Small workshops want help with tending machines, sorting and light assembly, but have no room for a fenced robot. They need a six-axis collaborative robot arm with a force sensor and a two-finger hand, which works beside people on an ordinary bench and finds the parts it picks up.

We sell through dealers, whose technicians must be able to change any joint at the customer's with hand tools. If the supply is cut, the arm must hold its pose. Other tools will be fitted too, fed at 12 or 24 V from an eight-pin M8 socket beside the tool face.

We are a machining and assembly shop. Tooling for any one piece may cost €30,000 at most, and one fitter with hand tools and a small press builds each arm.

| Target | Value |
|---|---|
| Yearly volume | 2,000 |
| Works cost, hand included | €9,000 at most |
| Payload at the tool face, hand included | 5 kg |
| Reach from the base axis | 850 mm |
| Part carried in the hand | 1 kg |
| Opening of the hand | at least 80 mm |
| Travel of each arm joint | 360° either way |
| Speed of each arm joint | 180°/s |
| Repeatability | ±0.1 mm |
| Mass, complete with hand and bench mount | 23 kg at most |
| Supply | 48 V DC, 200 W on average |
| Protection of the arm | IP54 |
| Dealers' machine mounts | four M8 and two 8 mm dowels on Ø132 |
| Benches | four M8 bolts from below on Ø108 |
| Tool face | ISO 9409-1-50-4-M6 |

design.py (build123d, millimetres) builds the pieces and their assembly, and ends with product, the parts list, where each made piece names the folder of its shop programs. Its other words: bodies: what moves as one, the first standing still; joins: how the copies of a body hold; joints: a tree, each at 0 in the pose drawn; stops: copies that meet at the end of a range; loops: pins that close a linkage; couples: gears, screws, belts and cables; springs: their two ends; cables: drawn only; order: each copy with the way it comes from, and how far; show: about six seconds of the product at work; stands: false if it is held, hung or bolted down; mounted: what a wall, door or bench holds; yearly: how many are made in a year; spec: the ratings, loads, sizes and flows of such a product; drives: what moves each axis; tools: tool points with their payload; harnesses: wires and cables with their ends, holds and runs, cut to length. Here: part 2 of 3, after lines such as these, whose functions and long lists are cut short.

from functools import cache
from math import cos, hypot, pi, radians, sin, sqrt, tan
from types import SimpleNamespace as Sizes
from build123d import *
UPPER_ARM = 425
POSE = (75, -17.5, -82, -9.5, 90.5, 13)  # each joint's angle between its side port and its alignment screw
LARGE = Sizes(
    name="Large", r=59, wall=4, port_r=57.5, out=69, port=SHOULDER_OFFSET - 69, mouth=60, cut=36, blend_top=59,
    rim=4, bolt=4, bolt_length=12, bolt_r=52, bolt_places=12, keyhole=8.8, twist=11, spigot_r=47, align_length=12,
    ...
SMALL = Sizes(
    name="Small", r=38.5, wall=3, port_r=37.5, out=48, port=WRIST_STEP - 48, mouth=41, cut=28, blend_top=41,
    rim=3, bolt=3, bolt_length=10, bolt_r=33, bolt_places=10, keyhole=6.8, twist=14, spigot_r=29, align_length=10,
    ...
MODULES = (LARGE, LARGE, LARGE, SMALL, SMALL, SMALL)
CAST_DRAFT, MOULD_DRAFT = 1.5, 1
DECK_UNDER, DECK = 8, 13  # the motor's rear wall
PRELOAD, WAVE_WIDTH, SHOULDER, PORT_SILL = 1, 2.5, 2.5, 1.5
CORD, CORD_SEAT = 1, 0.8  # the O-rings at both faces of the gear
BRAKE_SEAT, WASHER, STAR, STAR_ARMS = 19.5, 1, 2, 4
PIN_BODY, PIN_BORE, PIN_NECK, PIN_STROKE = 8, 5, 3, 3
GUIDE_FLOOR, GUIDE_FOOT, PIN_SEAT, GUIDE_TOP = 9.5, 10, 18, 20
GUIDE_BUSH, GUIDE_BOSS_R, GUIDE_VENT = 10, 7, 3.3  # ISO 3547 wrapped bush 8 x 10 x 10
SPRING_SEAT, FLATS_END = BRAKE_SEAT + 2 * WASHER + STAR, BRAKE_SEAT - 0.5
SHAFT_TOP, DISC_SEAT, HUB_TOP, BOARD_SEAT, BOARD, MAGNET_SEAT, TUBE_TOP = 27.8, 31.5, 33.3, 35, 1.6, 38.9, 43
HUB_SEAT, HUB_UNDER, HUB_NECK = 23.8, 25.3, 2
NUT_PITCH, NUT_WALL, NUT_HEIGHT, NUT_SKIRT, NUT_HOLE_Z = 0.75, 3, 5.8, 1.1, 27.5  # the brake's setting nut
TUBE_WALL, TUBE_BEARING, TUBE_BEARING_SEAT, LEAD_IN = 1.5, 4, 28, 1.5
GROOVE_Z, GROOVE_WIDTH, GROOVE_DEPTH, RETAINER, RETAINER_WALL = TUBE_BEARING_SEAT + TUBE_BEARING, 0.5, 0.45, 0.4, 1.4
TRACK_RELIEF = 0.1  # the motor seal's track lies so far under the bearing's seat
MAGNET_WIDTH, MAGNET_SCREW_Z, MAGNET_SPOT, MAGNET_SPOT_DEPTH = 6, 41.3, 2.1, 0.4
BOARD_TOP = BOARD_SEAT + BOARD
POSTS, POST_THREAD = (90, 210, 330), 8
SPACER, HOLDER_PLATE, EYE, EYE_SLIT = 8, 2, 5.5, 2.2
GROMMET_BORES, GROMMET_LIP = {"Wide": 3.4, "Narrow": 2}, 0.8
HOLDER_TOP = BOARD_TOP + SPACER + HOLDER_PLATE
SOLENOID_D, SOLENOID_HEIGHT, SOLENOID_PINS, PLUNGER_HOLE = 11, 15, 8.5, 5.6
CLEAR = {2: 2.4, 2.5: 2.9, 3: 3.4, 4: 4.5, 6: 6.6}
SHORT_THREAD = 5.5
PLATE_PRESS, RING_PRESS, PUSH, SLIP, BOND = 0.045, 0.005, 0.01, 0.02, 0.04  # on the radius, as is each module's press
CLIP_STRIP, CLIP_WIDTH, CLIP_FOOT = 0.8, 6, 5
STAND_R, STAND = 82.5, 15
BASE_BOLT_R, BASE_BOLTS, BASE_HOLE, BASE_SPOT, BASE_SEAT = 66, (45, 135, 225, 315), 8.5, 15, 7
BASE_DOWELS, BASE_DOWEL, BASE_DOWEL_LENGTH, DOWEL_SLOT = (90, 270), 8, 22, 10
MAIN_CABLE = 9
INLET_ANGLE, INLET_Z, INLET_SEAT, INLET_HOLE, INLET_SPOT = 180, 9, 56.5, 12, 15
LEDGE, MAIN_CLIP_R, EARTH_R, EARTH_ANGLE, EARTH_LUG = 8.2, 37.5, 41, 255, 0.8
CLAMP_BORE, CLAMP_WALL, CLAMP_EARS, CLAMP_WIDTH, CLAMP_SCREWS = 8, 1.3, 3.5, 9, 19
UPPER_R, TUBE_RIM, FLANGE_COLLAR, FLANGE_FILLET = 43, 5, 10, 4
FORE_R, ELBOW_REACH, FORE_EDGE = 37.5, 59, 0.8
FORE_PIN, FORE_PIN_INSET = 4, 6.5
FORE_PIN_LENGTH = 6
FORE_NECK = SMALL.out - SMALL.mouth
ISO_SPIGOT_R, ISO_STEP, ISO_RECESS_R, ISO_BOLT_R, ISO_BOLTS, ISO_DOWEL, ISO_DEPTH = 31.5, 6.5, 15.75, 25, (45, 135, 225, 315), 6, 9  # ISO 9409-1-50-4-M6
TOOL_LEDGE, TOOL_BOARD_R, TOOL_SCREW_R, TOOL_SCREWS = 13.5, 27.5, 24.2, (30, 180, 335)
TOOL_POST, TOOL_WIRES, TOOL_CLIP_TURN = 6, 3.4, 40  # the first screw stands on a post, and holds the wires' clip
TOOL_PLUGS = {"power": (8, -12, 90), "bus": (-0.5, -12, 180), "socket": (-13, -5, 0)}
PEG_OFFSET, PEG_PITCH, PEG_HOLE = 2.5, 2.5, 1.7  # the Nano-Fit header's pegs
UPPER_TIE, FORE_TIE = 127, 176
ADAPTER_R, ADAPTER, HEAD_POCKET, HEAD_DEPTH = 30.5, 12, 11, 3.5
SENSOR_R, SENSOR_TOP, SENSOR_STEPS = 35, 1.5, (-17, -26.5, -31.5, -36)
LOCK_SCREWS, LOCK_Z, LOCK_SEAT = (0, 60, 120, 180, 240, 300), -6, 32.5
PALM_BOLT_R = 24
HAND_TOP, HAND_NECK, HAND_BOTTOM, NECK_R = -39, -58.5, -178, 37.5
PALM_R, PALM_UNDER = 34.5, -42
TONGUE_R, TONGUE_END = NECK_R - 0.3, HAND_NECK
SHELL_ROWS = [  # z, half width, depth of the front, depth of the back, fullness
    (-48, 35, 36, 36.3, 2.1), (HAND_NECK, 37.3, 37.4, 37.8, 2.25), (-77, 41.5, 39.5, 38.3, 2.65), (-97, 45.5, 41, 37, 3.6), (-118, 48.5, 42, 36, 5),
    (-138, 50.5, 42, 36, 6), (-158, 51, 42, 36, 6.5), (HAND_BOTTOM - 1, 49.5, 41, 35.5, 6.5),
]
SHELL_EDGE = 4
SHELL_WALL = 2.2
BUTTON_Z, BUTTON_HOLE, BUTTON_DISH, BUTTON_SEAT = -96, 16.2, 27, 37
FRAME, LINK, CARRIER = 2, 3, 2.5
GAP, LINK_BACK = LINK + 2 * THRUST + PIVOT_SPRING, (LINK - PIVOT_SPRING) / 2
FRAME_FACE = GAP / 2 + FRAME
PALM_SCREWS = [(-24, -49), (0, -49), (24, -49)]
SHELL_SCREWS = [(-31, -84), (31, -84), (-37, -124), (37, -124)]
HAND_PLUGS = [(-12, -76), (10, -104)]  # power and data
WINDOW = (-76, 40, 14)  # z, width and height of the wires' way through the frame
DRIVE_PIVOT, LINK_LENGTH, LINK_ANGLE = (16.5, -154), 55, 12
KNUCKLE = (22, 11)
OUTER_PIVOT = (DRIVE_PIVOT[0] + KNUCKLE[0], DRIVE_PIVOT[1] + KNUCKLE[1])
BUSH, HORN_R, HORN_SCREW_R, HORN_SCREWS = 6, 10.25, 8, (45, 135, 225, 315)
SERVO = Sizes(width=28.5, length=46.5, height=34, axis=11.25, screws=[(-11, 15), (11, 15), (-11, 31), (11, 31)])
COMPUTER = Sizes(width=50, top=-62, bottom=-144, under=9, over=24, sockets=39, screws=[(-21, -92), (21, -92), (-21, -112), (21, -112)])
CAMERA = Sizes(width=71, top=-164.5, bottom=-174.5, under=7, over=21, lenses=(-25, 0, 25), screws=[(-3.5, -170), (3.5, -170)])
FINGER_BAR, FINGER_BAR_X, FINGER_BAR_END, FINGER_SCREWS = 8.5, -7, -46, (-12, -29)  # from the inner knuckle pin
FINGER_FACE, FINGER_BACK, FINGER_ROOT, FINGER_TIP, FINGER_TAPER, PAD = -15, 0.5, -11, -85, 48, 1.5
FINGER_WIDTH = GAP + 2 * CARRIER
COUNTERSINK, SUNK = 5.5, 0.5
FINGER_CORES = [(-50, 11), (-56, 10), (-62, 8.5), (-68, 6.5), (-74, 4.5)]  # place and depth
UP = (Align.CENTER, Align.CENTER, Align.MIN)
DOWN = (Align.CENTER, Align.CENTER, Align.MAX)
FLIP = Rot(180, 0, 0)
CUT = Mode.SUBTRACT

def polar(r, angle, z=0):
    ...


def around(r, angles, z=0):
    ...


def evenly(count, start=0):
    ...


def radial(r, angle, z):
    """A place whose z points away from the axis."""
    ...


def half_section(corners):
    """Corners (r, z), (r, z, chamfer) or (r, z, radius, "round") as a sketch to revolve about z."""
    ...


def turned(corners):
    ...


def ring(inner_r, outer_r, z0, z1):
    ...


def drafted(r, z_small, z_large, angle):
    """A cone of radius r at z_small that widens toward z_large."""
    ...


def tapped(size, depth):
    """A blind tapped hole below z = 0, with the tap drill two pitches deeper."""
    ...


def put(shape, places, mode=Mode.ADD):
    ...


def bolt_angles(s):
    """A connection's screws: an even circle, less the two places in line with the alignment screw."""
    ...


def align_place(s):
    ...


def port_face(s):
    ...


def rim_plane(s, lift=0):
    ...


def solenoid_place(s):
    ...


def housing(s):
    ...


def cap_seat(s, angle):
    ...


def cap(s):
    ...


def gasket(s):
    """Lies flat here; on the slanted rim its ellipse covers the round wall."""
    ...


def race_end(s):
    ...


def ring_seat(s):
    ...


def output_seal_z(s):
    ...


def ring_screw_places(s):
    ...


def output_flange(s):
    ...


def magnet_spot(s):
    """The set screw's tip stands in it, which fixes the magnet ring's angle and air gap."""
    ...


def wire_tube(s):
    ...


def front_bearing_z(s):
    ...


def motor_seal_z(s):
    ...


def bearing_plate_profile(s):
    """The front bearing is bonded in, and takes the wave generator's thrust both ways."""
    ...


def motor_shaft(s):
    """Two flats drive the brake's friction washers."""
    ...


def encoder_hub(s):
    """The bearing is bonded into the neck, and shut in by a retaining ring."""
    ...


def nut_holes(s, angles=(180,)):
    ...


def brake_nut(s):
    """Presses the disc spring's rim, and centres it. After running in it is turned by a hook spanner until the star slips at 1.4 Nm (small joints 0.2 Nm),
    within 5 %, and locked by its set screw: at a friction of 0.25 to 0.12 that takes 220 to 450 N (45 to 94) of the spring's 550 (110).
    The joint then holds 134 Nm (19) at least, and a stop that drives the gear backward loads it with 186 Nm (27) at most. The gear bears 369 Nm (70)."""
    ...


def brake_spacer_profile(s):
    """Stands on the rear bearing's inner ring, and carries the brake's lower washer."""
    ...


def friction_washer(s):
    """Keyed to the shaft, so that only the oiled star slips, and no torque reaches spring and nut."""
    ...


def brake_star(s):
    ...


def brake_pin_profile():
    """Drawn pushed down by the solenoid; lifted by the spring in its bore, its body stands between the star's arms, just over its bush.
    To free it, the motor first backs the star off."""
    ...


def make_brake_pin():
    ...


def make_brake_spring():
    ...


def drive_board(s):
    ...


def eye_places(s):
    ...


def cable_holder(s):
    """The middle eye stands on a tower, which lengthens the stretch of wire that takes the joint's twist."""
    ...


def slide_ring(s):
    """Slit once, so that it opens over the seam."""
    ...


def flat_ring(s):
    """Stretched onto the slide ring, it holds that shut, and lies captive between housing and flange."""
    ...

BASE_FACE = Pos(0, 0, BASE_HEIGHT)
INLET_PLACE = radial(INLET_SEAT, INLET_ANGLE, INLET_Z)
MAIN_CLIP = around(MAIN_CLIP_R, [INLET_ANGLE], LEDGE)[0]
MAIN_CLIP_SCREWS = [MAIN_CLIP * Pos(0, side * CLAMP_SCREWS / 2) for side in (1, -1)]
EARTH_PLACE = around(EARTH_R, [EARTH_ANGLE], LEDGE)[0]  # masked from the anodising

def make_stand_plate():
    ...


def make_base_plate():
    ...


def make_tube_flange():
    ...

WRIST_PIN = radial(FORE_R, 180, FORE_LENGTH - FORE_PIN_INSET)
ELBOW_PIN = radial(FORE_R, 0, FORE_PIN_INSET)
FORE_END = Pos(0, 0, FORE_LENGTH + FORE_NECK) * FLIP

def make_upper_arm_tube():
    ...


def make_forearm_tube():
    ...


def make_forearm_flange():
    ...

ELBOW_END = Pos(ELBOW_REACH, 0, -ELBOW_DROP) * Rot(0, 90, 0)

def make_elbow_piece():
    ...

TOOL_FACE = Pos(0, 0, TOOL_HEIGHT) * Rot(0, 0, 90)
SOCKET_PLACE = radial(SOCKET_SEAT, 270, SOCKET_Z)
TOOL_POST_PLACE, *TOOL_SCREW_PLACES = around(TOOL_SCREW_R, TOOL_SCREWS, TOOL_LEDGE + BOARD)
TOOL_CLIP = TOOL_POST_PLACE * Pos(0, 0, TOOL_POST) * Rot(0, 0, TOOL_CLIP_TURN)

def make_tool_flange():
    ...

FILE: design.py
# ================================================================ Hand
def adapter_profile():
    pilot_r = ISO_RECESS_R - SLIP
    return [(10, -ADAPTER, 0.5), (ADAPTER_R - SLIP, -ADAPTER, 0.8), (ADAPTER_R - SLIP, 0, 0.3), (pilot_r, 0), (pilot_r, 4, 0.5), (10, 4, 0.5)]


def make_adapter_plate():
    with BuildPart() as part:
        revolve(half_section(adapter_profile()), Axis.Z)
        with BuildSketch(Plane.XY.offset(-ADAPTER)), Locations(around(ISO_BOLT_R + HEAD_POCKET / 2, ISO_BOLTS)):
            SlotCenterToCenter(HEAD_POCKET, HEAD_POCKET)
        extrude(amount=HEAD_DEPTH, mode=CUT)
        with Locations(around(ISO_BOLT_R, ISO_BOLTS)):
            Hole(CLEAR[6] / 2)
        with Locations((0, -ISO_BOLT_R)):
            Hole(ISO_DOWEL / 2)
        put(tapped(3, SHORT_THREAD), [radial(ADAPTER_R, a, LOCK_Z) for a in LOCK_SCREWS], CUT)
    return part.part


def palm_profile():
    """Its tongue fills the gap between the frame plates along the neck."""
    return [
        (0, TONGUE_END), (TONGUE_R, TONGUE_END), (TONGUE_R, PALM_UNDER - 0.2), (PALM_R, PALM_UNDER - 0.2), (PALM_R, HAND_TOP, 0.3),
        (31, HAND_TOP), (31, SENSOR_STEPS[3], 0.3), (10 - SLIP, SENSOR_STEPS[3]), (10 - SLIP, SENSOR_STEPS[3] + 2, 0.5), (0, SENSOR_STEPS[3] + 2),
    ]


def across(points, y=0):
    """Places at (x, z) whose own z points to the hand's front."""
    return [Pos(x, y, z) * Rot(90, 0, 0) for x, z in points]


def both(point):
    return [point, (-point[0], point[1])]


def make_palm():
    with BuildPart() as part:
        revolve(half_section(palm_profile()), Axis.Z)
        with Locations([(0, side * (NECK_R + GAP) / 2, PALM_UNDER) for side in (1, -1)]):
            Box(2 * NECK_R, NECK_R, PALM_UNDER - TONGUE_END, align=DOWN, mode=CUT)
        with Locations(around(PALM_BOLT_R, ISO_BOLTS, HAND_TOP)):
            Hole(CLEAR[4] / 2)
        with Locations(across(PALM_SCREWS)):
            Cylinder(CLEAR[4] / 2, GAP, mode=CUT)
    return part.part


def servo_screws():
    return [(x + dx, z + dz) for x, z in both(DRIVE_PIVOT) for dx, dz in SERVO.screws]


def frame_plate(holes):
    """Flat: its x and y are the hand's x and z."""
    with BuildPart() as part:
        with BuildSketch():
            with BuildLine():
                side = ThreePointArc((NECK_R, HAND_NECK), SHELL_ROWS[-4][1::-1], (SHELL_ROWS[-1][1] + 0.5, HAND_BOTTOM))
                Polyline(side @ 1, (0, HAND_BOTTOM), (0, PALM_UNDER - 0.2), (PALM_R + 0.3, PALM_UNDER - 0.2), (PALM_R + 0.3, HAND_TOP), (NECK_R, HAND_TOP), side @ 0)
            make_face()
            mirror(about=Plane.YZ)
            with Locations((0, WINDOW[0])):
                RectangleRounded(*WINDOW[1:], 4, mode=CUT)
            for points, d in [(PALM_SCREWS + both(OUTER_PIVOT), 4.2), (SHELL_SCREWS, CLEAR[3]), (both(DRIVE_PIVOT), 2 * HORN_R + 1), *holes]:
                with Locations(points):
                    Circle(d / 2, mode=CUT)
        extrude(amount=FRAME, dir=(0, 0, 1))
    return part.part


def make_front_frame():
    return frame_plate([(servo_screws(), CLEAR[2.5])])


def make_back_frame():
    return frame_plate([(COMPUTER.screws + CAMERA.screws, CLEAR[2.5])])


def shell_body(side, inset):
    """The front (side -1) or back (1) half of the hand's body: it leaves the round neck in a scalloped crease, and flares to a full, square end."""
    def section(z, width, front, back, fullness):
        a, b, points = width - inset, (back if side > 0 else front) - inset, []
        for angle in range(0, 181, 10):
            c, n, _ = polar(1, angle)
            r = (abs(c) ** fullness + abs(n) ** fullness) ** (-1 / fullness)
            points.append(((a - 0.4 * (fullness - 2) * r * n) * r * c, side * b * r * n))
        with BuildSketch(Plane.XY.offset(z)) as sketch:
            with BuildLine():
                Spline(points)
                Line(points[-1], points[0])
            make_face()
        return sketch.sketch

    with BuildPart() as part:
        loft([section(*row) for row in SHELL_ROWS])
        with Locations(Pos(0, 0, HAND_NECK - 4) * Rot(0, 0, 90 - 90 * side)):
            Cylinder(NECK_R - inset, HAND_TOP - HAND_NECK + 6, 180, align=None)
        split(bisect_by=Plane(Pos(0, 0, HAND_BOTTOM + inset) * Rot(side * 1.5, 0, 0)), keep=Keep.TOP)
        fillet(part.faces().sort_by(Axis.Z)[0].edges().sort_by(SortBy.LENGTH)[-1], SHELL_EDGE - inset)
    return part.part


def parting(side):
    return Plane((0, side * FRAME_FACE, 0), x_dir=(1, 0, 0), z_dir=(0, side, 0))


def shell_skin(side):
    with BuildPart() as part:
        add(shell_body(side, 0))
        split(bisect_by=Plane(Pos(0, 0, HAND_TOP) * Rot(-side * MOULD_DRAFT, 0, 0)), keep=Keep.BOTTOM)
        split(bisect_by=parting(side), keep=Keep.TOP)
        if side < 0:  # the button's dish
            put(turned([(0, BUTTON_SEAT - SHELL_WALL), (BUTTON_HOLE / 2, BUTTON_SEAT - SHELL_WALL), (BUTTON_HOLE / 2, BUTTON_SEAT), (BUTTON_DISH / 2 - 2, BUTTON_SEAT), (BUTTON_DISH / 2 + 1, BUTTON_SEAT + 6), (0, BUTTON_SEAT + 6)]), across([(0, BUTTON_Z)]), CUT)
        else:  # screw wells and the ways of the two plugs
            floor = -FRAME_FACE - SHELL_WALL
            put(turned([(0, -FRAME_FACE), (1.7, -FRAME_FACE), (1.7, floor), (3.1, floor), (3.5, floor - 40), (0, floor - 40)]), across(SHELL_SCREWS), CUT)
            put(drafted(8.5, -COMPUTER.over, -45, MOULD_DRAFT), across(HAND_PLUGS), CUT)
    return part.part


def shell_room(side):
    with BuildPart() as part:
        add(shell_body(side, SHELL_WALL))
        if side < 0:
            put(drafted(BUTTON_DISH / 2 - 0.6, BUTTON_SEAT - SHELL_WALL, 45, 26), across([(0, BUTTON_Z)]), CUT)
            put(turned([(1.2, FRAME_FACE), (3, FRAME_FACE), (3.4, 45), (0, 45), (0, FRAME_FACE + 13), (1.08, FRAME_FACE + 13)]), across(SHELL_SCREWS), CUT)
        else:
            put(drafted(4.7, -FRAME_FACE, -45, 0.6), across(SHELL_SCREWS), CUT)
            with BuildSketch(Plane.XY.offset(HAND_BOTTOM - 1)):  # the camera's window
                Trapezoid(CAMERA.width - 4, CAMERA.over, 86, align=(Align.CENTER, Align.MIN))
            extrude(amount=SHELL_WALL + 3)
    return part.part


def shell(side):
    with BuildPart() as part:
        add(shell_skin(side))
        add(shell_room(side), mode=CUT)
    return part.part


def make_front_shell():
    return shell(-1)


def make_back_shell():
    return shell(1)


def make_drive_link():
    with BuildPart() as part:
        with BuildSketch() as sketch:
            Circle(HORN_R + 1)
            SlotCenterPoint((0, -LINK_LENGTH / 2), (0, 0), 14)
            fillet([v for v in sketch.vertices() if abs(abs(v.X) - 7) < 0.01 and v.Y > -LINK_LENGTH / 2], 8)
            with Locations(around(HORN_SCREW_R, HORN_SCREWS)):
                Circle(CLEAR[2] / 2, mode=CUT)
            Circle(4.1, mode=CUT)
            with Locations((0, -LINK_LENGTH)):
                Circle(BUSH / 2, mode=CUT)
        extrude(amount=LINK)
    return part.part


def make_outer_link():
    """Straight on the inside, bowed on the outside."""
    with BuildPart() as part:
        with BuildSketch():
            with BuildLine():
                Line((-7.5, 0), (-7.5, -LINK_LENGTH))
                foot = CenterArc((0, -LINK_LENGTH), 7.5, 180, 165)
                head = CenterArc((0, 0), 7.5, 15, 165)
                TangentArc(foot @ 1, head @ 0, tangent=foot % 1)
            make_face()
            with Locations((0, 0), (0, -LINK_LENGTH)):
                Circle(BUSH / 2, mode=CUT)
        extrude(amount=LINK, dir=(0, 0, 1))
    return part.part


def carrier_outline(grow=0):
    """From the inner knuckle pin: an arm up to the outer pin, and a bar down along the finger."""
    half = FINGER_BAR / 2
    with BuildSketch() as sketch:
        with BuildLine():
            end = CenterArc(KNUCKLE, 7, -63.5, 180)
            Polyline(end @ 1, (FINGER_BAR_X - half, 2.2), (FINGER_BAR_X - half, FINGER_BAR_END), (FINGER_BAR_X + half, FINGER_BAR_END), (FINGER_BAR_X + half, -9.2), end @ 0)
        make_face()
        fillet(sketch.vertices().sort_by_distance((FINGER_BAR_X - half, 2.2, 0))[0], 12)
        fillet(sketch.vertices().group_by(Axis.Y)[0], 2.5)
        if grow:
            offset(amount=grow)
    return sketch.sketch


def carrier(screw_hole, countersunk_z=None):
    with BuildPart() as part:
        extrude(carrier_outline(), CARRIER, dir=(0, 0, 1))
        with Locations((0, 0), KNUCKLE):
            Hole(2.1)
        for y in FINGER_SCREWS:
            with Locations(Pos(FINGER_BAR_X, y, countersunk_z or 0) * (Pos() if countersunk_z else FLIP)):
                Hole(screw_hole / 2) if countersunk_z is None else CounterSinkHole(screw_hole / 2, COUNTERSINK / 2, counter_sink_angle=90)
    return part.part


def make_right_carrier():
    return carrier(CLEAR[2], CARRIER)


def make_left_carrier():
    return carrier(CLEAR[2], 0)


def make_tapped_carrier():
    return carrier(2)


def finger_front(length):
    """The finger seen from its gripping side, from the tip up."""
    half = FINGER_WIDTH / 2
    with BuildSketch() as sketch:
        with BuildLine():
            Polyline((-half, FINGER_TAPER), (-half, length), (half, length), (half, FINGER_TAPER))
            Line([TangentArc((side * half, FINGER_TAPER), (side * 2, 0), tangent=(0, -1)) @ 1 for side in (1, -1)])
        make_face()
    return sketch.sketch


def finger_cores():
    """The thick of the finger is cored out from under its pad."""
    return [Pos(FINGER_FACE, y) * Rot(0, 90, 0) * drafted(1.8, depth, -1, MOULD_DRAFT) for y, depth in FINGER_CORES]


def make_finger():
    with BuildPart() as part:
        with BuildSketch():
            with BuildLine():
                back = Polyline((FINGER_FACE + 2, FINGER_TIP), (FINGER_FACE, FINGER_TIP), (FINGER_FACE, FINGER_ROOT - 1), (FINGER_BAR_X - 3, FINGER_ROOT + 3), (FINGER_BACK, FINGER_ROOT + 3), (FINGER_BACK, FINGER_TIP + FINGER_TAPER))
                TangentArc(back @ 1, back @ 0, tangent=(0, -1))
            make_face()
        extrude(amount=FINGER_WIDTH, taper=0.6)
        extrude(Pos(0, FINGER_TIP) * Rot(0, 90, 0) * finger_front(-FINGER_TIP), -FINGER_FACE + 1, both=True, mode=Mode.INTERSECT)
        chamfer([e for e in part.edges() if e.center().X > FINGER_BAR_X - 2 and abs(e.center().Z) > 1 and e.length > 20], 1.2)
        mirror(about=Plane.XY)
        for side in (1, -1):
            extrude(Pos(0, 0, side * GAP / 2) * carrier_outline(0.2), CARRIER, dir=(0, 0, side), mode=CUT)
        with Locations([(FINGER_BAR_X, y) for y in FINGER_SCREWS]):
            Hole(CLEAR[2] / 2)
        add(finger_cores(), mode=CUT)
    return part.part


PAD_LENGTH = FINGER_ROOT - 1 - FINGER_TIP


def make_finger_pad():
    with BuildPart() as part:
        extrude(finger_front(PAD_LENGTH), PAD, dir=(0, 0, 1))
    return part.part


BUSH_PROFILE = [(2.05, 0), (BUSH / 2 - SLIP, 0), (BUSH / 2 - SLIP, GAP, 0.2), (2.05, GAP)]


def make_pivot_bush():
    return turned(BUSH_PROFILE)


# ================================================================ The two sizes of each joint piece
def make_large_housing():
    return housing(LARGE)


def make_small_housing():
    return housing(SMALL)


def make_large_cap():
    return cap(LARGE)


def make_small_cap():
    return cap(SMALL)


def make_large_gasket():
    return gasket(LARGE)


def make_small_gasket():
    return gasket(SMALL)


def make_large_output_flange():
    return output_flange(LARGE)


def make_small_output_flange():
    return output_flange(SMALL)


def make_large_wire_tube():
    return wire_tube(LARGE)


def make_small_wire_tube():
    return wire_tube(SMALL)


def make_large_bearing_plate():
    return turned(bearing_plate_profile(LARGE))


def make_small_bearing_plate():
    return turned(bearing_plate_profile(SMALL))


def make_large_motor_shaft():
    return motor_shaft(LARGE)


def make_small_motor_shaft():
    return motor_shaft(SMALL)


def make_large_encoder_hub():
    return encoder_hub(LARGE)


def make_small_encoder_hub():
    return encoder_hub(SMALL)


def make_large_brake_nut():
    return brake_nut(LARGE)


def make_small_brake_nut():
    return brake_nut(SMALL)


def make_large_brake_spacer():
    return turned(brake_spacer_profile(LARGE))


def make_small_brake_spacer():
    return turned(brake_spacer_profile(SMALL))


def make_large_friction_washer():
    return friction_washer(LARGE)


def make_small_friction_washer():
    return friction_washer(SMALL)


def make_large_brake_star():
    return brake_star(LARGE)


def make_small_brake_star():
    return brake_star(SMALL)


def make_large_drive_board():
    return drive_board(LARGE)


def make_small_drive_board():
    return drive_board(SMALL)


def make_large_cable_holder():
    return cable_holder(LARGE)


def make_small_cable_holder():
    return cable_holder(SMALL)


def make_large_slide_ring():
    return slide_ring(LARGE)


def make_small_slide_ring():
    return slide_ring(SMALL)


def make_large_flat_ring():
    return flat_ring(LARGE)


def make_small_flat_ring():
    return flat_ring(SMALL)


def tool_board_outline():
    with BuildSketch() as sketch:
        Circle(TOOL_BOARD_R)
    return sketch.sketch


def make_tool_board():
    with BuildPart() as part:
        extrude(tool_board_outline(), BOARD)
        with Locations(around(TOOL_SCREW_R, TOOL_SCREWS)):
            Hole(1.35)
        with Locations(Pos(TOOL_PLUGS["power"][:2]) * Pos(0, PEG_OFFSET)), GridLocations(PEG_PITCH, 0, 2, 1):
            Hole(PEG_HOLE / 2)
    return part.part


# ================================================================ Bought parts
def hexagon(flats, z0, z1):
    with BuildPart() as part:
        with BuildSketch(Plane.XY.offset(z0)):
            RegularPolygon(flats / 2, 6, major_radius=False, rotation=30)
        extrude(amount=z1 - z0)
    return part.part


def socket_screw(size, length, head, key):
    top = head[-1][1]
    with BuildPart() as part:
        revolve(half_section([(0, -length), (size / 2, -length, 0.12 * size), *head, (0, top)]), Axis.Z)
        add(hexagon(key, top - 0.4 * size, top), mode=CUT)
    return part.part


@cache
def cap_screw(size, length):
    d, key = {2: (3.8, 1.5), 2.5: (4.5, 2), 3: (5.5, 2.5), 4: (7, 3)}[size]
    return socket_screw(size, length, [(size / 2, 0), (d / 2, 0), (d / 2, size, size / 10)], key)


@cache
def button_screw(size, length):
    d, key = {2.5: (4.7, 1.5), 3: (5.7, 2), 4: (7.6, 2.5), 6: (10.5, 4), 8: (14, 5)}[size]
    return socket_screw(size, length, [(size / 2, 0), (d / 2, 0), (d / 2, 0.08 * size), (0.45 * d, 0.24 * size), (0.35 * d, 0.42 * size), (0.23 * d, 0.55 * size)], key)


def countersunk_screw():
    return socket_screw(2, 10, [(1, -1.24), (2.24, 0)], 1.3)


def set_screw(length):
    return socket_screw(2, length, [(1, 0)], 0.9)


def washer_height(s):
    return {3: 0.5, 4: 0.8}[s.bolt]


def flange_screw(s):
    flats, head = {3: (5.5, 2), 4: (7, 2.8)}[s.bolt]
    with BuildPart() as part:
        end = washer_height(s) - s.bolt_length
        revolve(half_section([(0, end), (s.bolt / 2, end, 0.4), (s.bolt / 2, 0), (s.bolt, 0), (s.bolt, washer_height(s)), (0, washer_height(s))]), Axis.Z)
        add(hexagon(flats, washer_height(s), washer_height(s) + head))
    return part.part


PLAIN_WASHER = 0.8


def plain_washer():
    return ring(2.15, 4.5, 0, PLAIN_WASHER)


def lock_nut():
    with BuildPart() as part:
        add(hexagon(7, 0, 3.2))
        add(turned([(0, 3.2), (3.3, 3.2), (3.3, 5, 0.5), (0, 5)]))
        Hole(2)
    return part.part


def hex_spacer(size, flats, length):
    """Male and female: the stud is as long as the body."""
    with BuildPart() as part:
        add(hexagon(flats, 0, length))
        add(turned([(0, -length), (size / 2, -length, 0.3), (size / 2, 0), (0, 0)]))
        add(ring(0, size / 2, length - SHORT_THREAD, length), mode=CUT)
    return part.part


def dowel(d, length):
    return turned([(0, 0), (d / 2, 0, d / 10), (d / 2, length, d / 10), (0, length)])


def grooved_pin():
    """Solid, and driven in wet with the lap's epoxy, which fills its three grooves: no dust or water passes into the arm."""
    return turned([(0, -FORE_PIN_LENGTH), (FORE_PIN / 2, -FORE_PIN_LENGTH, 0.4), (FORE_PIN / 2, 0, 0.4), (0, 0)])


def clip_eye(d):
    return 0, d / 2 + CLIP_FOOT, CLIP_STRIP


def cable_clip(d, screw):
    """A loop round a cable that runs along x; the screw at the origin draws its two tails together."""
    with BuildPart() as part:
        with BuildSketch():
            Circle(CLIP_WIDTH / 2)
            Rectangle(CLIP_WIDTH, CLIP_FOOT, align=(Align.CENTER, Align.MIN))
            Circle(CLEAR[screw] / 2, mode=CUT)
        extrude(amount=2 * CLIP_STRIP)
        with Locations(Pos(clip_eye(d)) * Rot(0, 90, 0)):
            Cylinder(d / 2 + CLIP_STRIP, CLIP_WIDTH)
            Cylinder(d / 2 - 0.1, CLIP_WIDTH, mode=CUT)
    return part.part


def cord_clamp():
    """Both halves as one, drawn shut on the ledge. They squeeze the cable all round by a fifth of its section, against a pull of 100 N."""
    with BuildPart() as part:
        with BuildSketch():
            SlotCenterToCenter(CLAMP_SCREWS, CLAMP_WIDTH, rotation=90)
            with GridLocations(0, CLAMP_SCREWS, 1, 2):
                Circle(CLEAR[3] / 2, mode=CUT)
        extrude(amount=CLAMP_EARS)
        with Locations(Pos(0, 0, INLET_Z - LEDGE) * Rot(0, 90, 0)):
            Cylinder(CLAMP_BORE / 2 + CLAMP_WALL, CLAMP_WIDTH)
            Cylinder(CLAMP_BORE / 2, CLAMP_WIDTH, mode=CUT)
    return part.part


def wire_grommet(bore):
    """Below z = 0 it fills the holder's eye. Both mouths are rounded. The cut by which it goes round the wires lies shut."""
    bore_r, seat_r, lip_r, end = bore / 2, EYE / 2 + 0.05, EYE / 2 + 0.6, -HOLDER_PLATE - 1.2
    return turned([
        (bore_r, end, 1, "round"), (lip_r, end, 0.5), (lip_r, -HOLDER_PLATE), (seat_r, -HOLDER_PLATE), (seat_r, 0), (lip_r, 0),
        (lip_r, GROMMET_LIP, 0.4, "round"), (bore_r, GROMMET_LIP, 0.8, "round"),
    ])


def ball_ring(bore_r, outer_r, width, outer):
    split_r, middle = bore_r + 0.32 * (outer_r - bore_r), width / 2
    if outer:
        return turned([(split_r + 0.2, 0), (outer_r, 0, 0.2), (outer_r, width, 0.2), (split_r + 0.2, width), (split_r + 0.2, middle + 0.68), (split_r - 0.48, middle), (split_r + 0.2, middle - 0.68)])
    return turned([(bore_r, 0, 0.3), (split_r, 0), (split_r, middle - 0.5), (split_r - 0.5, middle), (split_r, middle + 0.5), (split_r, width), (bore_r, width, 0.3)])


def bearing_ring(s, outer):
    return ball_ring(s.journal_r, s.bearing_r, s.bearing_width, outer)


def tube_bearing_ring(s, outer):
    return ball_ring(s.tube_r, s.tube_bearing_r, TUBE_BEARING, outer)


def retaining_ring(s):
    """A flat wire, coiled, that springs out into its groove."""
    outer_r = s.tube_bearing_r + GROOVE_DEPTH
    with BuildPart() as part:
        revolve(half_section([(outer_r - RETAINER_WALL, 0), (outer_r, 0), (outer_r, RETAINER), (outer_r - RETAINER_WALL, RETAINER)]), Axis.Z, 335)
    return part.part


def shaft_seal(shaft_r, bore_r, w):
    r = bore_r + 0.04
    return turned([(shaft_r + 0.5, 0), (r, 0, 0.4), (r, w), (r - 0.9, w), (r - 0.9, 0.9), (shaft_r + 1.1, 0.9), (shaft_r + 0.7, w - 0.4), (shaft_r - 0.15, w - 0.9)])


def o_ring(outer_r):
    return Torus(outer_r - CORD / 2, CORD / 2)


def wave_washer(inner_r, outer_r, height, strip):
    """Three waves, drawn a tenth into the faces that they press."""
    def section(angle):
        with BuildSketch(Plane(Rot(0, 0, angle) * Pos((inner_r + outer_r) / 2, 0, height / 2 + (height + 0.2 - strip) / 2 * cos(radians(3 * angle))) * Rot(90, 0, 0))) as sketch:
            Rectangle(outer_r - inner_r, strip)
        return sketch.sketch

    with BuildPart() as part:
        for start in evenly(3):
            loft([section(start + step) for step in range(0, 121, 10)])
    return part.part


def wave_spring(s):
    """The bearing's bore centres it on the outer ring, clear of the inner ring and the brake spacer, which turn."""
    return wave_washer(s.wave_r - WAVE_WIDTH, s.wave_r, PRELOAD, s.wave_strip)


def disc_spring(s):
    """Drawn a tenth into the washer that its bore presses and the nut that its rim presses."""
    inner_r, outer_r, top = s.spring.inner / 2, s.spring.outer / 2, s.spring.fitted + 0.1
    return turned([(inner_r, -0.1), (outer_r, top - s.spring.strip), (outer_r, top), (inner_r, s.spring.strip - 0.1)])


def magnet_screw_place(s):
    return magnet_spot(s) * Pos(0, 0, MAGNET_WIDTH)


def magnet_ring(s):
    with BuildPart() as part:
        add(ring(s.tube_r, s.tube_r + MAGNET_WIDTH, MAGNET_SEAT, TUBE_TOP))
        with Locations(magnet_screw_place(s)):
            Cylinder(1, 2 * MAGNET_WIDTH + 2, mode=CUT)
    return part.part


def gear_screw_places(s):
    return [p * FLIP for p in around(s.gear_screw_r, evenly(s.gear_screws), race_end(s))]


def flexspline(s):
    bore_r, under, edge_r = s.flex_r - 0.6, s.seat - s.brim, s.race_r + 1
    with BuildPart() as part:
        revolve(half_section([(bore_r, ring_seat(s)), (s.flex_r, ring_seat(s)), (s.flex_r, s.seat - 1.4), (edge_r, s.seat - 1.4), (edge_r, under), (s.gear_r - SLIP, under), (s.gear_r - SLIP, s.seat, 0.5), (edge_r, s.seat), (edge_r, s.seat - 0.8), (bore_r, s.seat - 0.8)]), Axis.Z)
        with Locations(gear_screw_places(s)):
            Hole(CLEAR[s.bolt] / 2)
    return part.part


def roller_track(s, gap):
    middle, half = race_end(s) + s.race / 2, s.race / 7
    return [(s.race_r - gap, middle + half), (s.race_r - gap - half, middle), (s.race_r - gap, middle - half)]


def outer_race(s):
    with BuildPart() as part:
        revolve(half_section([(s.race_r, race_end(s)), (s.gear_r - SLIP, race_end(s)), (s.gear_r - SLIP, s.seat - s.brim), (s.race_r, s.seat - s.brim), *roller_track(s, 0)]), Axis.Z)
        with Locations(gear_screw_places(s)):
            Hole(CLEAR[s.bolt] / 2)
    return part.part


def race_threads(s):
    return [Pos(0, 0, race_end(s) - 1 - s.ring_screw_z) * p for p in ring_screw_places(s)]

def inner_race(s):
    low, high = race_end(s) - 1, s.seat - s.brim - 1
    with BuildPart() as part:
        revolve(half_section([(s.flex_r + 1.2, low), (s.flex_r + 1.2, high), (s.race_r - 0.05, high), *roller_track(s, 0.05), (s.race_r - 0.05, low)]), Axis.Z)
        put(tapped(s.bolt, 2.5 * s.bolt), race_threads(s), CUT)
    return part.part


def circular_spline(s):
    with BuildPart() as part:
        revolve(half_section([(s.flex_r + 0.1, ring_seat(s)), (s.ring_r - SLIP, ring_seat(s), 0.5), (s.ring_r - SLIP, ring_seat(s) + s.ring), (s.flex_r + 0.1, ring_seat(s) + s.ring)]), Axis.Z)
        with Locations(ring_screw_places(s)):
            Hole(CLEAR[s.bolt] / 2)
    return part.part


def wave_generator(s):
    low, high, bore_r, cam_r = ring_seat(s), ring_seat(s) + s.ring, s.cam_seat_r, s.flex_r - 0.65
    return turned([(bore_r, low), (bore_r + 3, low), (bore_r + 3, low + 0.5), (cam_r, low + 0.5, 0.4), (cam_r, high, 0.4), (bore_r + 3, high), (bore_r + 3, high + 2), (bore_r, high + 2, 0.3)])


def stator(s):
    bore_r, low = s.rotor_r + 0.6, s.stack_top - s.stack
    with BuildPart() as part:
        revolve(half_section([(bore_r, low), (s.stator_r - BOND, low), (s.stator_r - BOND, s.stack_top, 0.4), (bore_r, s.stack_top)]), Axis.Z)
        with BuildSketch(*[Plane(radial(bore_r + 1.5, a, low + s.stack / 2)) for a in evenly(s.slots)]):
            RectangleRounded(s.stack + 2 * s.turns, 2 * pi * bore_r / s.slots, 3)
        extrude(amount=s.stator_r - bore_r - 4)
    return part.part


def rotor(s):
    with BuildPart() as part:
        revolve(half_section([(s.body_r, s.stack_top - s.stack), (s.rotor_r, s.stack_top - s.stack), (s.rotor_r, s.stack_top), (s.body_r, s.stack_top, 0.3)]), Axis.Z)
        with PolarLocations(s.rotor_r, s.poles):
            Box(4, 1, 3 * s.stack, mode=CUT)
    return part.part


def solenoid():
    with BuildPart() as part:
        add(ring(2, SOLENOID_D / 2, BOARD_TOP, BOARD_TOP + SOLENOID_HEIGHT))
        with Locations((0, 0, BOARD_TOP)), GridLocations(0, SOLENOID_PINS, 1, 2):
            Cylinder(0.4, 3, align=DOWN)
    return part.part


def plunger():
    """Its foot rests on the brake pin, and meets the solenoid when the brake is on."""
    foot, head = brake_pin_profile()[-1][1], BOARD_TOP + SOLENOID_HEIGHT
    return turned([(0, foot), (2.2, foot), (2.2, BOARD_TOP - PIN_STROKE), (1.95, BOARD_TOP - PIN_STROKE), (1.95, head), (3, head), (3, head + 1.5), (0, head + 1.5)])


def grommet():
    """A sleeve, squeezed between the cable and the base's wall, with a lip inside, and a collar and a tapered tail outside."""
    bore_r, seat_r, wall = MAIN_CABLE / 2, INLET_HOLE / 2 + 0.25, INLET_SEAT - LARGE.spigot_r + 0.5
    return turned([(bore_r, -wall - 2), (6.9, -wall - 2, 1.2), (6.9, -wall), (seat_r, -wall), (seat_r, 0), (7, 0), (7, 3), (bore_r + 0.8, 20), (bore_r, 20)])


def tool_socket():
    with BuildPart() as part:
        add(turned([(0, -8), (4, -8), (4, 7), (0, 7)]))
        add(hexagon(10, 0, 2))
    return part.part


def dust_cap():
    return turned([(4, 2), (5.2, 2), (5.2, 10.5, 3.8, "round"), (0, 10.5), (0, 7), (4, 7)])


LEAD_ANGLE, LEAD_R, LEAD_D, PLUG_LENGTH = 210, 40.5, 4.5, 40
LEAD_WAY = [polar(LEAD_R, LEAD_ANGLE + 5, -10), polar(LEAD_R + 1, 240, -7), polar(LEAD_R + 1, 275, -1), polar(LEAD_R + 2, 313, 2)]
PLUG_PLACE = Pos(LEAD_WAY[-1]) * radial(0, 32, 0)


def sensor_base():
    with BuildPart() as part:
        add(turned([(0, SENSOR_STEPS[0]), (SENSOR_R, SENSOR_STEPS[0]), (SENSOR_R, SENSOR_TOP, 0.5), (ISO_SPIGOT_R + 0.2, SENSOR_TOP), (ISO_SPIGOT_R + 0.2, -0.3), (ADAPTER_R, -1), (ADAPTER_R, -ADAPTER), (0, -ADAPTER)]))
        with Locations(around(SENSOR_R + 3, [LEAD_ANGLE], -7.5)):
            Box(10, 9, 12)
        with Locations([radial(LOCK_SEAT, a, LOCK_Z) for a in LOCK_SCREWS]):
            Cylinder(3.6, 4, align=UP, mode=CUT)
            Cylinder(CLEAR[3] / 2, 3, align=DOWN, mode=CUT)
    return part.part


PALM_BOLTS = [p * FLIP for p in around(PALM_BOLT_R, ISO_BOLTS, SENSOR_STEPS[3])]


def sensor_body():
    top, step, _, end = SENSOR_STEPS
    with BuildPart() as part:
        add(turned([(0, end + 2.5), (10, end + 2.5), (10, end), (30.75, end), (30.75, step), (SENSOR_R - 0.2, step), (SENSOR_R - 0.2, top), (0, top)]))
        put(tapped(4, 8), PALM_BOLTS, CUT)
    return part.part


def sensor_lead():
    with BuildPart() as part:
        with BuildLine():
            way = Spline(LEAD_WAY, tangents=[polar(1, LEAD_ANGLE + 90), Plane(PLUG_PLACE).z_dir])
        with BuildSketch(Plane(way @ 0, z_dir=way % 0)):
            Circle(LEAD_D / 2)
        sweep()
        add(sensor_base(), mode=CUT)
    return part.part


SERVO_THREADS = [p * FLIP for p in across(SERVO.screws, -FRAME_FACE)]
HORN_THREADS = [p * FLIP for p in around(HORN_SCREW_R, HORN_SCREWS, LINK)]
COMPUTER_THREADS, CAMERA_THREADS = across(COMPUTER.screws, FRAME_FACE), across(CAMERA.screws, FRAME_FACE)
HAND_SOCKETS, HAND_PLUG = [p * FLIP for p in across(HAND_PLUGS, COMPUTER.sockets)], 34  # M12: power L-coded, IEC 61076-2-111; data X-coded, -109


def hand_plug():
    return turned([(0, -7), (6, -7, 0.6), (6, 0), (7.4, 0), (7.4, 11, 0.5), (6.5, 11), (6.5, 24), (5.2, HAND_PLUG), (0, HAND_PLUG)])


def servo_case():
    with BuildPart() as part:
        with BuildSketch(Plane.XZ.offset(FRAME_FACE)):
            with Locations((0, SERVO.length / 2 - SERVO.axis)):
                RectangleRounded(SERVO.width, SERVO.length, 3)
        extrude(amount=SERVO.height)
        chamfer(part.edges().group_by(Axis.Y)[0], 1.5)
        put(tapped(2.5, 5), SERVO_THREADS, CUT)
        put(ring(0, 4, FRAME_FACE, FRAME_FACE + 6), across([(0, 0)]), CUT)
    return part.part


def servo_horn():
    with BuildPart() as part:
        add(turned([(0, LINK - 2), (4, LINK - 2), (4, LINK), (HORN_R, LINK), (HORN_R, LINK + 2), (3.97, LINK + 2), (3.97, LINK + 8.3), (0, LINK + 8.3)]))
        with Locations(HORN_THREADS):
            Hole(1)
    return part.part


def boxed_unit(unit, threads):
    """Computer or camera: a case on tapped feet."""
    with BuildPart() as part:
        with Locations((0, unit.under, unit.bottom)):
            Box(unit.width, unit.over - unit.under, unit.top - unit.bottom, align=(Align.CENTER, Align.MIN, Align.MIN))
        fillet(part.edges().filter_by(Axis.Z), 1.5)
        put(ring(0, 2.5, FRAME_FACE - unit.under - 1, 0), threads)
        put(tapped(2.5, 5), threads, CUT)
        if unit is COMPUTER:  # its sockets reach through the back shell, so that the plugs' nuts stand free
            put(ring(0, 8, unit.over - unit.sockets, 0), HAND_SOCKETS)
            put(ring(0, 6, -9, 0), HAND_SOCKETS, CUT)
        else:
            with Locations([(x, (unit.under + unit.over) / 2, unit.bottom) for x in unit.lenses]):
                Cylinder(4, 1.5, align=DOWN)
    return part.part


def push_button():
    return turned([(0, -20), (7, -20), (7, -12), (8, -12), (8, 0), (9.5, 0), (9.5, 0.6), (7, 1.8), (6.6, 1.8), (6.6, 0.8), (4.8, 0.8), (4.8, 1.8), (0, 1.8)])


def button_nut():
    with BuildPart() as part:
        add(hexagon(19, -SHELL_WALL - 3, -SHELL_WALL))
        Hole(8)
    return part.part


POWER_CABLE, DATA_CABLE = 9, 5.5


def tie_cables(r):
    """Where the hand's two cables lie on a tube of radius r."""
    return [(r + POWER_CABLE / 2 + 0.1, 0, 0), polar(r + DATA_CABLE / 2 + 0.1, -11)]


def cable_tie(r):
    with BuildPart() as part:
        with BuildSketch():
            for band, mode in ((1.3, Mode.ADD), (0, CUT)):
                with BuildLine(mode=Mode.PRIVATE) as held:
                    for centre, d in zip([(0, 0), *tie_cables(r)], (2 * r, POWER_CABLE, DATA_CABLE)):
                        CenterArc(centre, d / 2 + band, 180 * (d < r), 360)
                make_hull(held.edges(), mode=mode)
            with Locations((r + POWER_CABLE + 3, 0)):
                Rectangle(5, 7)
        extrude(amount=2.4, both=True)
    return part.part


# ================================================================ Places
def mounted_on(face, s, angle):
    """Output and housing frames of a joint whose output flange is screwed to face."""
    return face * Pos(0, 0, s.out), face * Pos(0, 0, s.out) * Rot(0, 0, angle)


def carried_by(face, s, angle):
    """The same for a joint whose side port is face."""
    frame = face * port_face(s).inverse()
    return frame * Rot(0, 0, angle), frame


BASE = Pos(0, 0, STAND) * Rot(0, 0, -POSE[0])
O1, H1 = mounted_on(BASE * BASE_FACE, LARGE, POSE[0])
O2, H2 = mounted_on(H1 * port_face(LARGE), LARGE, POSE[1])
UPPER = H2 * port_face(LARGE)
O3, H3 = carried_by(UPPER * Pos(0, 0, UPPER_ARM - 2 * LARGE.port) * FLIP, LARGE, POSE[2])
ELBOW = O3 * Pos(0, 0, -LARGE.out)
FORE = ELBOW * ELBOW_END
O4, H4 = carried_by(FORE * FORE_END, SMALL, POSE[3])
O5, H5 = carried_by(O4 * Pos(0, 0, -SMALL.out), SMALL, POSE[4])
O6, H6 = carried_by(O5 * Pos(0, 0, -SMALL.out), SMALL, POSE[5])
TOOL = O6 * Pos(0, 0, -SMALL.out) * TOOL_FACE.inverse()
HOUSINGS, OUTPUTS = (H1, H2, H3, H4, H5, H6), (O1, O2, O3, O4, O5, O6)
PORTS = [h * port_face(s) for h, s in zip(HOUSINGS, MODULES)]
FACES = {"Large": [BASE * BASE_FACE, *PORTS[:3], ELBOW], "Small": [*PORTS[3:], TOOL * TOOL_FACE]}
LARGE_RIMS = (LARGE.rim, LARGE.rim, TUBE_RIM, TUBE_RIM, LARGE.rim)  # under the screw heads at each large face
BRAKES = [h * solenoid_place(s) for h, s in zip(HOUSINGS, MODULES)]
EYES = [(k, side) for k in range(len(MODULES)) for side in ("port", "axis")]
GROMMET_EYES = {"Wide": EYES[:5], "Narrow": EYES[5:]}  # the wires are thinner from the elbow's axis on
TOOL_SLEEVE = TOOL_CLIP * Pos(clip_eye(TOOL_WIRES)) * Rot(0, 90, 0)
FORE_SEAM = PORTS[3] * Pos(0, 0, FORE_NECK)
TIES = [UPPER * Pos(0, 0, UPPER_TIE - LARGE.port) * Rot(0, 0, -4), FORE * Pos(0, 0, FORE_TIE - ELBOW_REACH) * Rot(0, 0, 100)]

KNUCKLE_PIN = (DRIVE_PIVOT[0] + LINK_LENGTH * sin(radians(LINK_ANGLE)), DRIVE_PIVOT[1] - LINK_LENGTH * cos(radians(LINK_ANGLE)))
OUTER_PIN = (KNUCKLE_PIN[0] + KNUCKLE[0], KNUCKLE_PIN[1] + KNUCKLE[1])
PINS = [KNUCKLE_PIN, OUTER_PIN, both(KNUCKLE_PIN)[1], both(OUTER_PIN)[1]]
PIVOTS = PINS + both(OUTER_PIVOT)
SIDES = [TOOL, TOOL * Rot(0, 0, 180)]
FINGERS = [side * across([KNUCKLE_PIN])[0] for side in SIDES]
DRIVE_LINKS = [TOOL * p * Rot(0, 0, a) for p, a in zip(across(both(DRIVE_PIVOT), LINK_BACK), (LINK_ANGLE, -LINK_ANGLE))]
OUTER_LINKS = [TOOL * Pos(0, LINK_BACK - LINK / 2) * Rot(0, 0, a) * across([OUTER_PIVOT], LINK / 2)[0] * Rot(0, 0, LINK_ANGLE) for a in (0, 180)]


def fixed(s, shape, *places):
    """Copies that are placed from the three housings of one size."""
    return [h * p * shape for h, size in zip(HOUSINGS, MODULES) if size is s for p in places or [Pos()]]


def driven(s, shape, *places):
    """Copies that are placed from the three outputs of one size."""
    return [o * p * shape for o, size in zip(OUTPUTS, MODULES) if size is s for p in places or [Pos()]]


def on_faces(s, shape, *places):
    return [face * p * shape for face in FACES[s.name] for p in places]


def in_hand(shape, *places):
    return [TOOL * p * shape for p in places]


def copies(shape, *places):
    return [p * shape for p in places]


def level(*heights):
    return [Pos(0, 0, z) for z in heights]


def behind(points, y):
    return [p * FLIP for p in across(points, y)]


def on_posts(z):
    return [h * p for h, s in zip(HOUSINGS, MODULES) for p in around(s.post_r, POSTS, z)]


def cap_screws(s, length):
    return fixed(s, cap_screw(3, length), *[cap_seat(s, a) for a in s.cap_screws if s.cap_screws[a] == length])


def grommets(size):
    return copies(wire_grommet(GROMMET_BORES[size]), *[HOUSINGS[k] * eye_places(MODULES[k])[side] for k, side in GROMMET_EYES[size]])


def motor_seal_place(s):
    """Its lip faces the gear's grease."""
    return Pos(0, 0, motor_seal_z(s) + s.seal_width) * FLIP


def star_place(s):
    return Pos(0, 0, BRAKE_SEAT + WASHER) * Rot(0, 0, s.pin_angle + 180 / STAR_ARMS)


def seams(s):
    return [h * Pos(0, 0, -s.mouth) for h, size in zip(HOUSINGS, MODULES) if size is s] + [FORE_SEAM] * (s is SMALL)


if __name__ == "__main__":
    assembly = Compound(children=[
        BASE * Pos(0, 0, -STAND) * make_stand_plate(),  # Stand plate-1
        BASE * make_base_plate(),  # Base plate-1
        *[BASE * p * button_screw(8, 20) for p in around(BASE_BOLT_R, BASE_BOLTS, BASE_SEAT)],  # Base bolt
        *[BASE * p * dowel(BASE_DOWEL, BASE_DOWEL_LENGTH) for p in around(BASE_BOLT_R, BASE_DOWELS, -STAND)],  # Base dowel
        BASE * INLET_PLACE * grommet(),  # Cable grommet-1
        BASE * MAIN_CLIP * cord_clamp(),  # Main cable clip-1
        *[BASE * p * Pos(0, 0, CLAMP_EARS) * button_screw(3, 8) for p in MAIN_CLIP_SCREWS],  # Clip screw
        BASE * EARTH_PLACE * Pos(0, 0, EARTH_LUG) * plain_washer(),  # Earth washer-1
        BASE * EARTH_PLACE * Pos(0, 0, EARTH_LUG + PLAIN_WASHER) * button_screw(4, 6),  # Earth screw-1
        *fixed(LARGE, make_large_housing()),  # Large housing
        *fixed(LARGE, make_large_cap()),  # Large cap
        *fixed(LARGE, make_large_gasket(), Location(rim_plane(LARGE))),  # Large gasket
        *cap_screws(LARGE, min(LARGE.cap_screws.values())),  # Large front cap screw
        *cap_screws(LARGE, max(LARGE.cap_screws.values())),  # Large rear cap screw
        *fixed(LARGE, stator(LARGE)),  # Large stator
        *fixed(LARGE, rotor(LARGE)),  # Large rotor
        *fixed(LARGE, make_large_motor_shaft()),  # Large motor shaft
        *fixed(LARGE, bearing_ring(LARGE, False), *level(front_bearing_z(LARGE), DECK_UNDER)),  # Large bearing inner ring
        *fixed(LARGE, bearing_ring(LARGE, True), *level(front_bearing_z(LARGE), DECK_UNDER)),  # Large bearing outer ring
        *fixed(LARGE, wave_spring(LARGE), *level(DECK_UNDER + LARGE.bearing_width)),  # Large bearing wave spring
        *fixed(LARGE, make_large_bearing_plate()),  # Large bearing plate
        *fixed(LARGE, shaft_seal(LARGE.journal_r - TRACK_RELIEF, LARGE.motor_seal_r, LARGE.seal_width), motor_seal_place(LARGE)),  # Large motor seal
        *fixed(LARGE, o_ring(LARGE.brim_seal_r), *level(LARGE.seat + CORD_SEAT / 2)),  # Large housing O-ring
        *fixed(LARGE, flexspline(LARGE)),  # Large flexspline
        *fixed(LARGE, outer_race(LARGE)),  # Large crossed roller outer ring
        *driven(LARGE, inner_race(LARGE)),  # Large crossed roller inner ring
        *driven(LARGE, circular_spline(LARGE)),  # Large circular spline
        *fixed(LARGE, wave_generator(LARGE)),  # Large wave generator
        *fixed(LARGE, cap_screw(LARGE.bolt, LARGE.gear_screw_length), *gear_screw_places(LARGE)),  # Large gear screw
        *driven(LARGE, make_large_output_flange()),  # Large output flange
        *driven(LARGE, shaft_seal(LARGE.nose_r, LARGE.output_seal_r, LARGE.seal_width), *level(output_seal_z(LARGE))),  # Large output seal
        *driven(LARGE, o_ring(LARGE.spline_seal_r), *level(ring_seat(LARGE) - CORD_SEAT / 2)),  # Large output O-ring
        *driven(LARGE, cap_screw(LARGE.bolt, LARGE.ring_screw_length), *ring_screw_places(LARGE)),  # Large output screw
        *fixed(LARGE, make_large_wire_tube()),  # Large wire tube
        *driven(LARGE, tube_bearing_ring(LARGE, False), *level(TUBE_BEARING_SEAT)),  # Large tube bearing inner ring
        *fixed(LARGE, tube_bearing_ring(LARGE, True), *level(TUBE_BEARING_SEAT)),  # Large tube bearing outer ring
        *fixed(LARGE, retaining_ring(LARGE), *level(GROOVE_Z)),  # Large retaining ring
        *fixed(LARGE, make_large_brake_spacer()),  # Large brake spacer
        *fixed(LARGE, make_large_friction_washer(), *level(BRAKE_SEAT, BRAKE_SEAT + WASHER + STAR)),  # Large friction washer
        *fixed(LARGE, make_large_brake_star(), star_place(LARGE)),  # Large brake star
        *fixed(LARGE, disc_spring(LARGE), *level(SPRING_SEAT)),  # Large brake disc spring
        *fixed(LARGE, make_large_encoder_hub()),  # Large encoder hub
        *fixed(LARGE, make_large_brake_nut()),  # Large brake nut
        *fixed(LARGE, set_screw(NUT_WALL), *nut_holes(LARGE)),  # Large brake nut screw
        *fixed(LARGE, ring(LARGE.journal_r + HUB_NECK, LARGE.journal_r + 8, 0, 0.6), *level(DISC_SEAT)),  # Large code disc
        *fixed(LARGE, make_large_drive_board(), *level(BOARD_SEAT)),  # Large drive board
        *fixed(LARGE, magnet_ring(LARGE)),  # Large encoder magnet ring
        *fixed(LARGE, set_screw(MAGNET_WIDTH), magnet_screw_place(LARGE)),  # Large magnet screw
        *fixed(LARGE, make_large_cable_holder()),  # Large cable holder
        *copies(make_large_slide_ring(), *seams(LARGE)),  # Large slide ring
        *copies(make_large_flat_ring(), *seams(LARGE)),  # Large flat ring
        *copies(flange_screw(LARGE), *[face * p for face, rim in zip(FACES["Large"], LARGE_RIMS) for p in around(LARGE.bolt_r, bolt_angles(LARGE), rim)]),  # Large flange screw
        *on_faces(LARGE, button_screw(3, LARGE.align_length), align_place(LARGE)),  # Large alignment screw
        *fixed(SMALL, make_small_housing()),  # Small housing
        *fixed(SMALL, make_small_cap()),  # Small cap
        *fixed(SMALL, make_small_gasket(), Location(rim_plane(SMALL))),  # Small gasket
        *cap_screws(SMALL, min(SMALL.cap_screws.values())),  # Small front cap screw
        *cap_screws(SMALL, max(SMALL.cap_screws.values())),  # Small rear cap screw
        *fixed(SMALL, stator(SMALL)),  # Small stator
        *fixed(SMALL, rotor(SMALL)),  # Small rotor
        *fixed(SMALL, make_small_motor_shaft()),  # Small motor shaft
        *fixed(SMALL, bearing_ring(SMALL, False), *level(front_bearing_z(SMALL), DECK_UNDER)),  # Small bearing inner ring
        *fixed(SMALL, bearing_ring(SMALL, True), *level(front_bearing_z(SMALL), DECK_UNDER)),  # Small bearing outer ring
        *fixed(SMALL, wave_spring(SMALL), *level(DECK_UNDER + SMALL.bearing_width)),  # Small bearing wave spring
        *fixed(SMALL, make_small_bearing_plate()),  # Small bearing plate
        *fixed(SMALL, shaft_seal(SMALL.journal_r - TRACK_RELIEF, SMALL.motor_seal_r, SMALL.seal_width), motor_seal_place(SMALL)),  # Small motor seal
        *fixed(SMALL, o_ring(SMALL.brim_seal_r), *level(SMALL.seat + CORD_SEAT / 2)),  # Small housing O-ring
        *fixed(SMALL, flexspline(SMALL)),  # Small flexspline
        *fixed(SMALL, outer_race(SMALL)),  # Small crossed roller outer ring
        *driven(SMALL, inner_race(SMALL)),  # Small crossed roller inner ring
        *driven(SMALL, circular_spline(SMALL)),  # Small circular spline
        *fixed(SMALL, wave_generator(SMALL)),  # Small wave generator
        *fixed(SMALL, cap_screw(SMALL.bolt, SMALL.gear_screw_length), *gear_screw_places(SMALL)),  # Small gear screw
        *driven(SMALL, make_small_output_flange()),  # Small output flange
        *driven(SMALL, shaft_seal(SMALL.nose_r, SMALL.output_seal_r, SMALL.seal_width), *level(output_seal_z(SMALL))),  # Small output seal
        *driven(SMALL, o_ring(SMALL.spline_seal_r), *level(ring_seat(SMALL) - CORD_SEAT / 2)),  # Small output O-ring
        *driven(SMALL, cap_screw(SMALL.bolt, SMALL.ring_screw_length), *ring_screw_places(SMALL)),  # Small output screw
        *fixed(SMALL, make_small_wire_tube()),  # Small wire tube
        *driven(SMALL, tube_bearing_ring(SMALL, False), *level(TUBE_BEARING_SEAT)),  # Small tube bearing inner ring
        *fixed(SMALL, tube_bearing_ring(SMALL, True), *level(TUBE_BEARING_SEAT)),  # Small tube bearing outer ring
        *fixed(SMALL, retaining_ring(SMALL), *level(GROOVE_Z)),  # Small retaining ring
        *fixed(SMALL, make_small_brake_spacer()),  # Small brake spacer
        *fixed(SMALL, make_small_friction_washer(), *level(BRAKE_SEAT, BRAKE_SEAT + WASHER + STAR)),  # Small friction washer
        *fixed(SMALL, make_small_brake_star(), star_place(SMALL)),  # Small brake star
        *fixed(SMALL, disc_spring(SMALL), *level(SPRING_SEAT)),  # Small brake disc spring
        *fixed(SMALL, make_small_encoder_hub()),  # Small encoder hub
        *fixed(SMALL, make_small_brake_nut()),  # Small brake nut
        *fixed(SMALL, set_screw(NUT_WALL), *nut_holes(SMALL)),  # Small brake nut screw
        *fixed(SMALL, ring(SMALL.journal_r + HUB_NECK, SMALL.journal_r + 8, 0, 0.6), *level(DISC_SEAT)),  # Small code disc
        *fixed(SMALL, make_small_drive_board(), *level(BOARD_SEAT)),  # Small drive board
        *fixed(SMALL, magnet_ring(SMALL)),  # Small encoder magnet ring
        *fixed(SMALL, set_screw(MAGNET_WIDTH), magnet_screw_place(SMALL)),  # Small magnet screw
        *fixed(SMALL, make_small_cable_holder()),  # Small cable holder
        *copies(make_small_slide_ring(), *seams(SMALL)),  # Small slide ring
        *copies(make_small_flat_ring(), *seams(SMALL)),  # Small flat ring
        *on_faces(SMALL, flange_screw(SMALL), *around(SMALL.bolt_r, bolt_angles(SMALL), SMALL.rim)),  # Small flange screw
        *on_faces(SMALL, button_screw(3, SMALL.align_length), align_place(SMALL)),  # Small alignment screw
        *copies(hex_spacer(3, 5.5, SPACER), *on_posts(BOARD_TOP)),  # Board spacer
        *copies(button_screw(3, 6), *on_posts(HOLDER_TOP)),  # Holder screw
        *grommets("Wide"),  # Wide wire grommet
        *grommets("Narrow"),  # Narrow wire grommet
        *copies(turned([(PIN_BODY / 2, GUIDE_FOOT), (GUIDE_BUSH / 2, GUIDE_FOOT, 0.4), (GUIDE_BUSH / 2, GUIDE_TOP), (PIN_BODY / 2, GUIDE_TOP, 0.2)]), *BRAKES),  # Brake pin bush
        *copies(make_brake_pin(), *BRAKES),  # Brake pin
        *copies(make_brake_spring(), *[p * Pos(0, 0, GUIDE_FLOOR) for p in BRAKES]),  # Brake spring
        *copies(solenoid(), *BRAKES),  # Brake solenoid
        *copies(plunger(), *BRAKES),  # Solenoid plunger
        UPPER * Pos(0, 0, FLANGE_COLLAR) * make_upper_arm_tube(),  # Upper arm tube-1
        *copies(make_tube_flange(), *PORTS[1:3]),  # Tube flange
        ELBOW * make_elbow_piece(),  # Elbow piece-1
        FORE * make_forearm_tube(),  # Forearm tube-1
        PORTS[3] * make_forearm_flange(),  # Forearm flange-1
        *copies(grooved_pin(), FORE * ELBOW_PIN, FORE * WRIST_PIN),  # Forearm pin
        TOOL * make_tool_flange(),  # Tool flange-1
        TOOL * Pos(0, 0, TOOL_LEDGE) * make_tool_board(),  # Tool board-1
        *in_hand(cap_screw(2.5, 6), *TOOL_SCREW_PLACES, TOOL_CLIP * Pos(0, 0, 2 * CLIP_STRIP)),  # Tool board screw
        TOOL * TOOL_POST_PLACE * hex_spacer(2.5, 5, TOOL_POST),  # Tool clip post-1
        TOOL * TOOL_CLIP * cable_clip(TOOL_WIRES, 2.5),  # Tool link clip-1
        TOOL * TOOL_SLEEVE * ring(GROMMET_BORES["Narrow"] / 2, TOOL_WIRES / 2, -CLIP_WIDTH / 2 - 2, CLIP_WIDTH / 2),  # Tool link sleeve-1
        TOOL * SOCKET_PLACE * tool_socket(),  # Tool socket-1
        TOOL * SOCKET_PLACE * dust_cap(),  # Dust cap-1
        TOOL * make_adapter_plate(),  # Adapter plate-1
        TOOL * Pos(0, -ISO_BOLT_R, -10) * dowel(ISO_DOWEL, 16),  # Tool dowel-1
        *in_hand(button_screw(6, 16), *[p * FLIP for p in around(ISO_BOLT_R, ISO_BOLTS, HEAD_DEPTH - ADAPTER)]),  # Adapter screw
        TOOL * sensor_base(),  # Sensor base-1
        TOOL * sensor_body(),  # Sensor body-1
        TOOL * ring(30.75, SENSOR_R + 1.5, SENSOR_STEPS[2], SENSOR_STEPS[1]),  # Sensor guard ring-1
        TOOL * sensor_lead(),  # Sensor pigtail-1
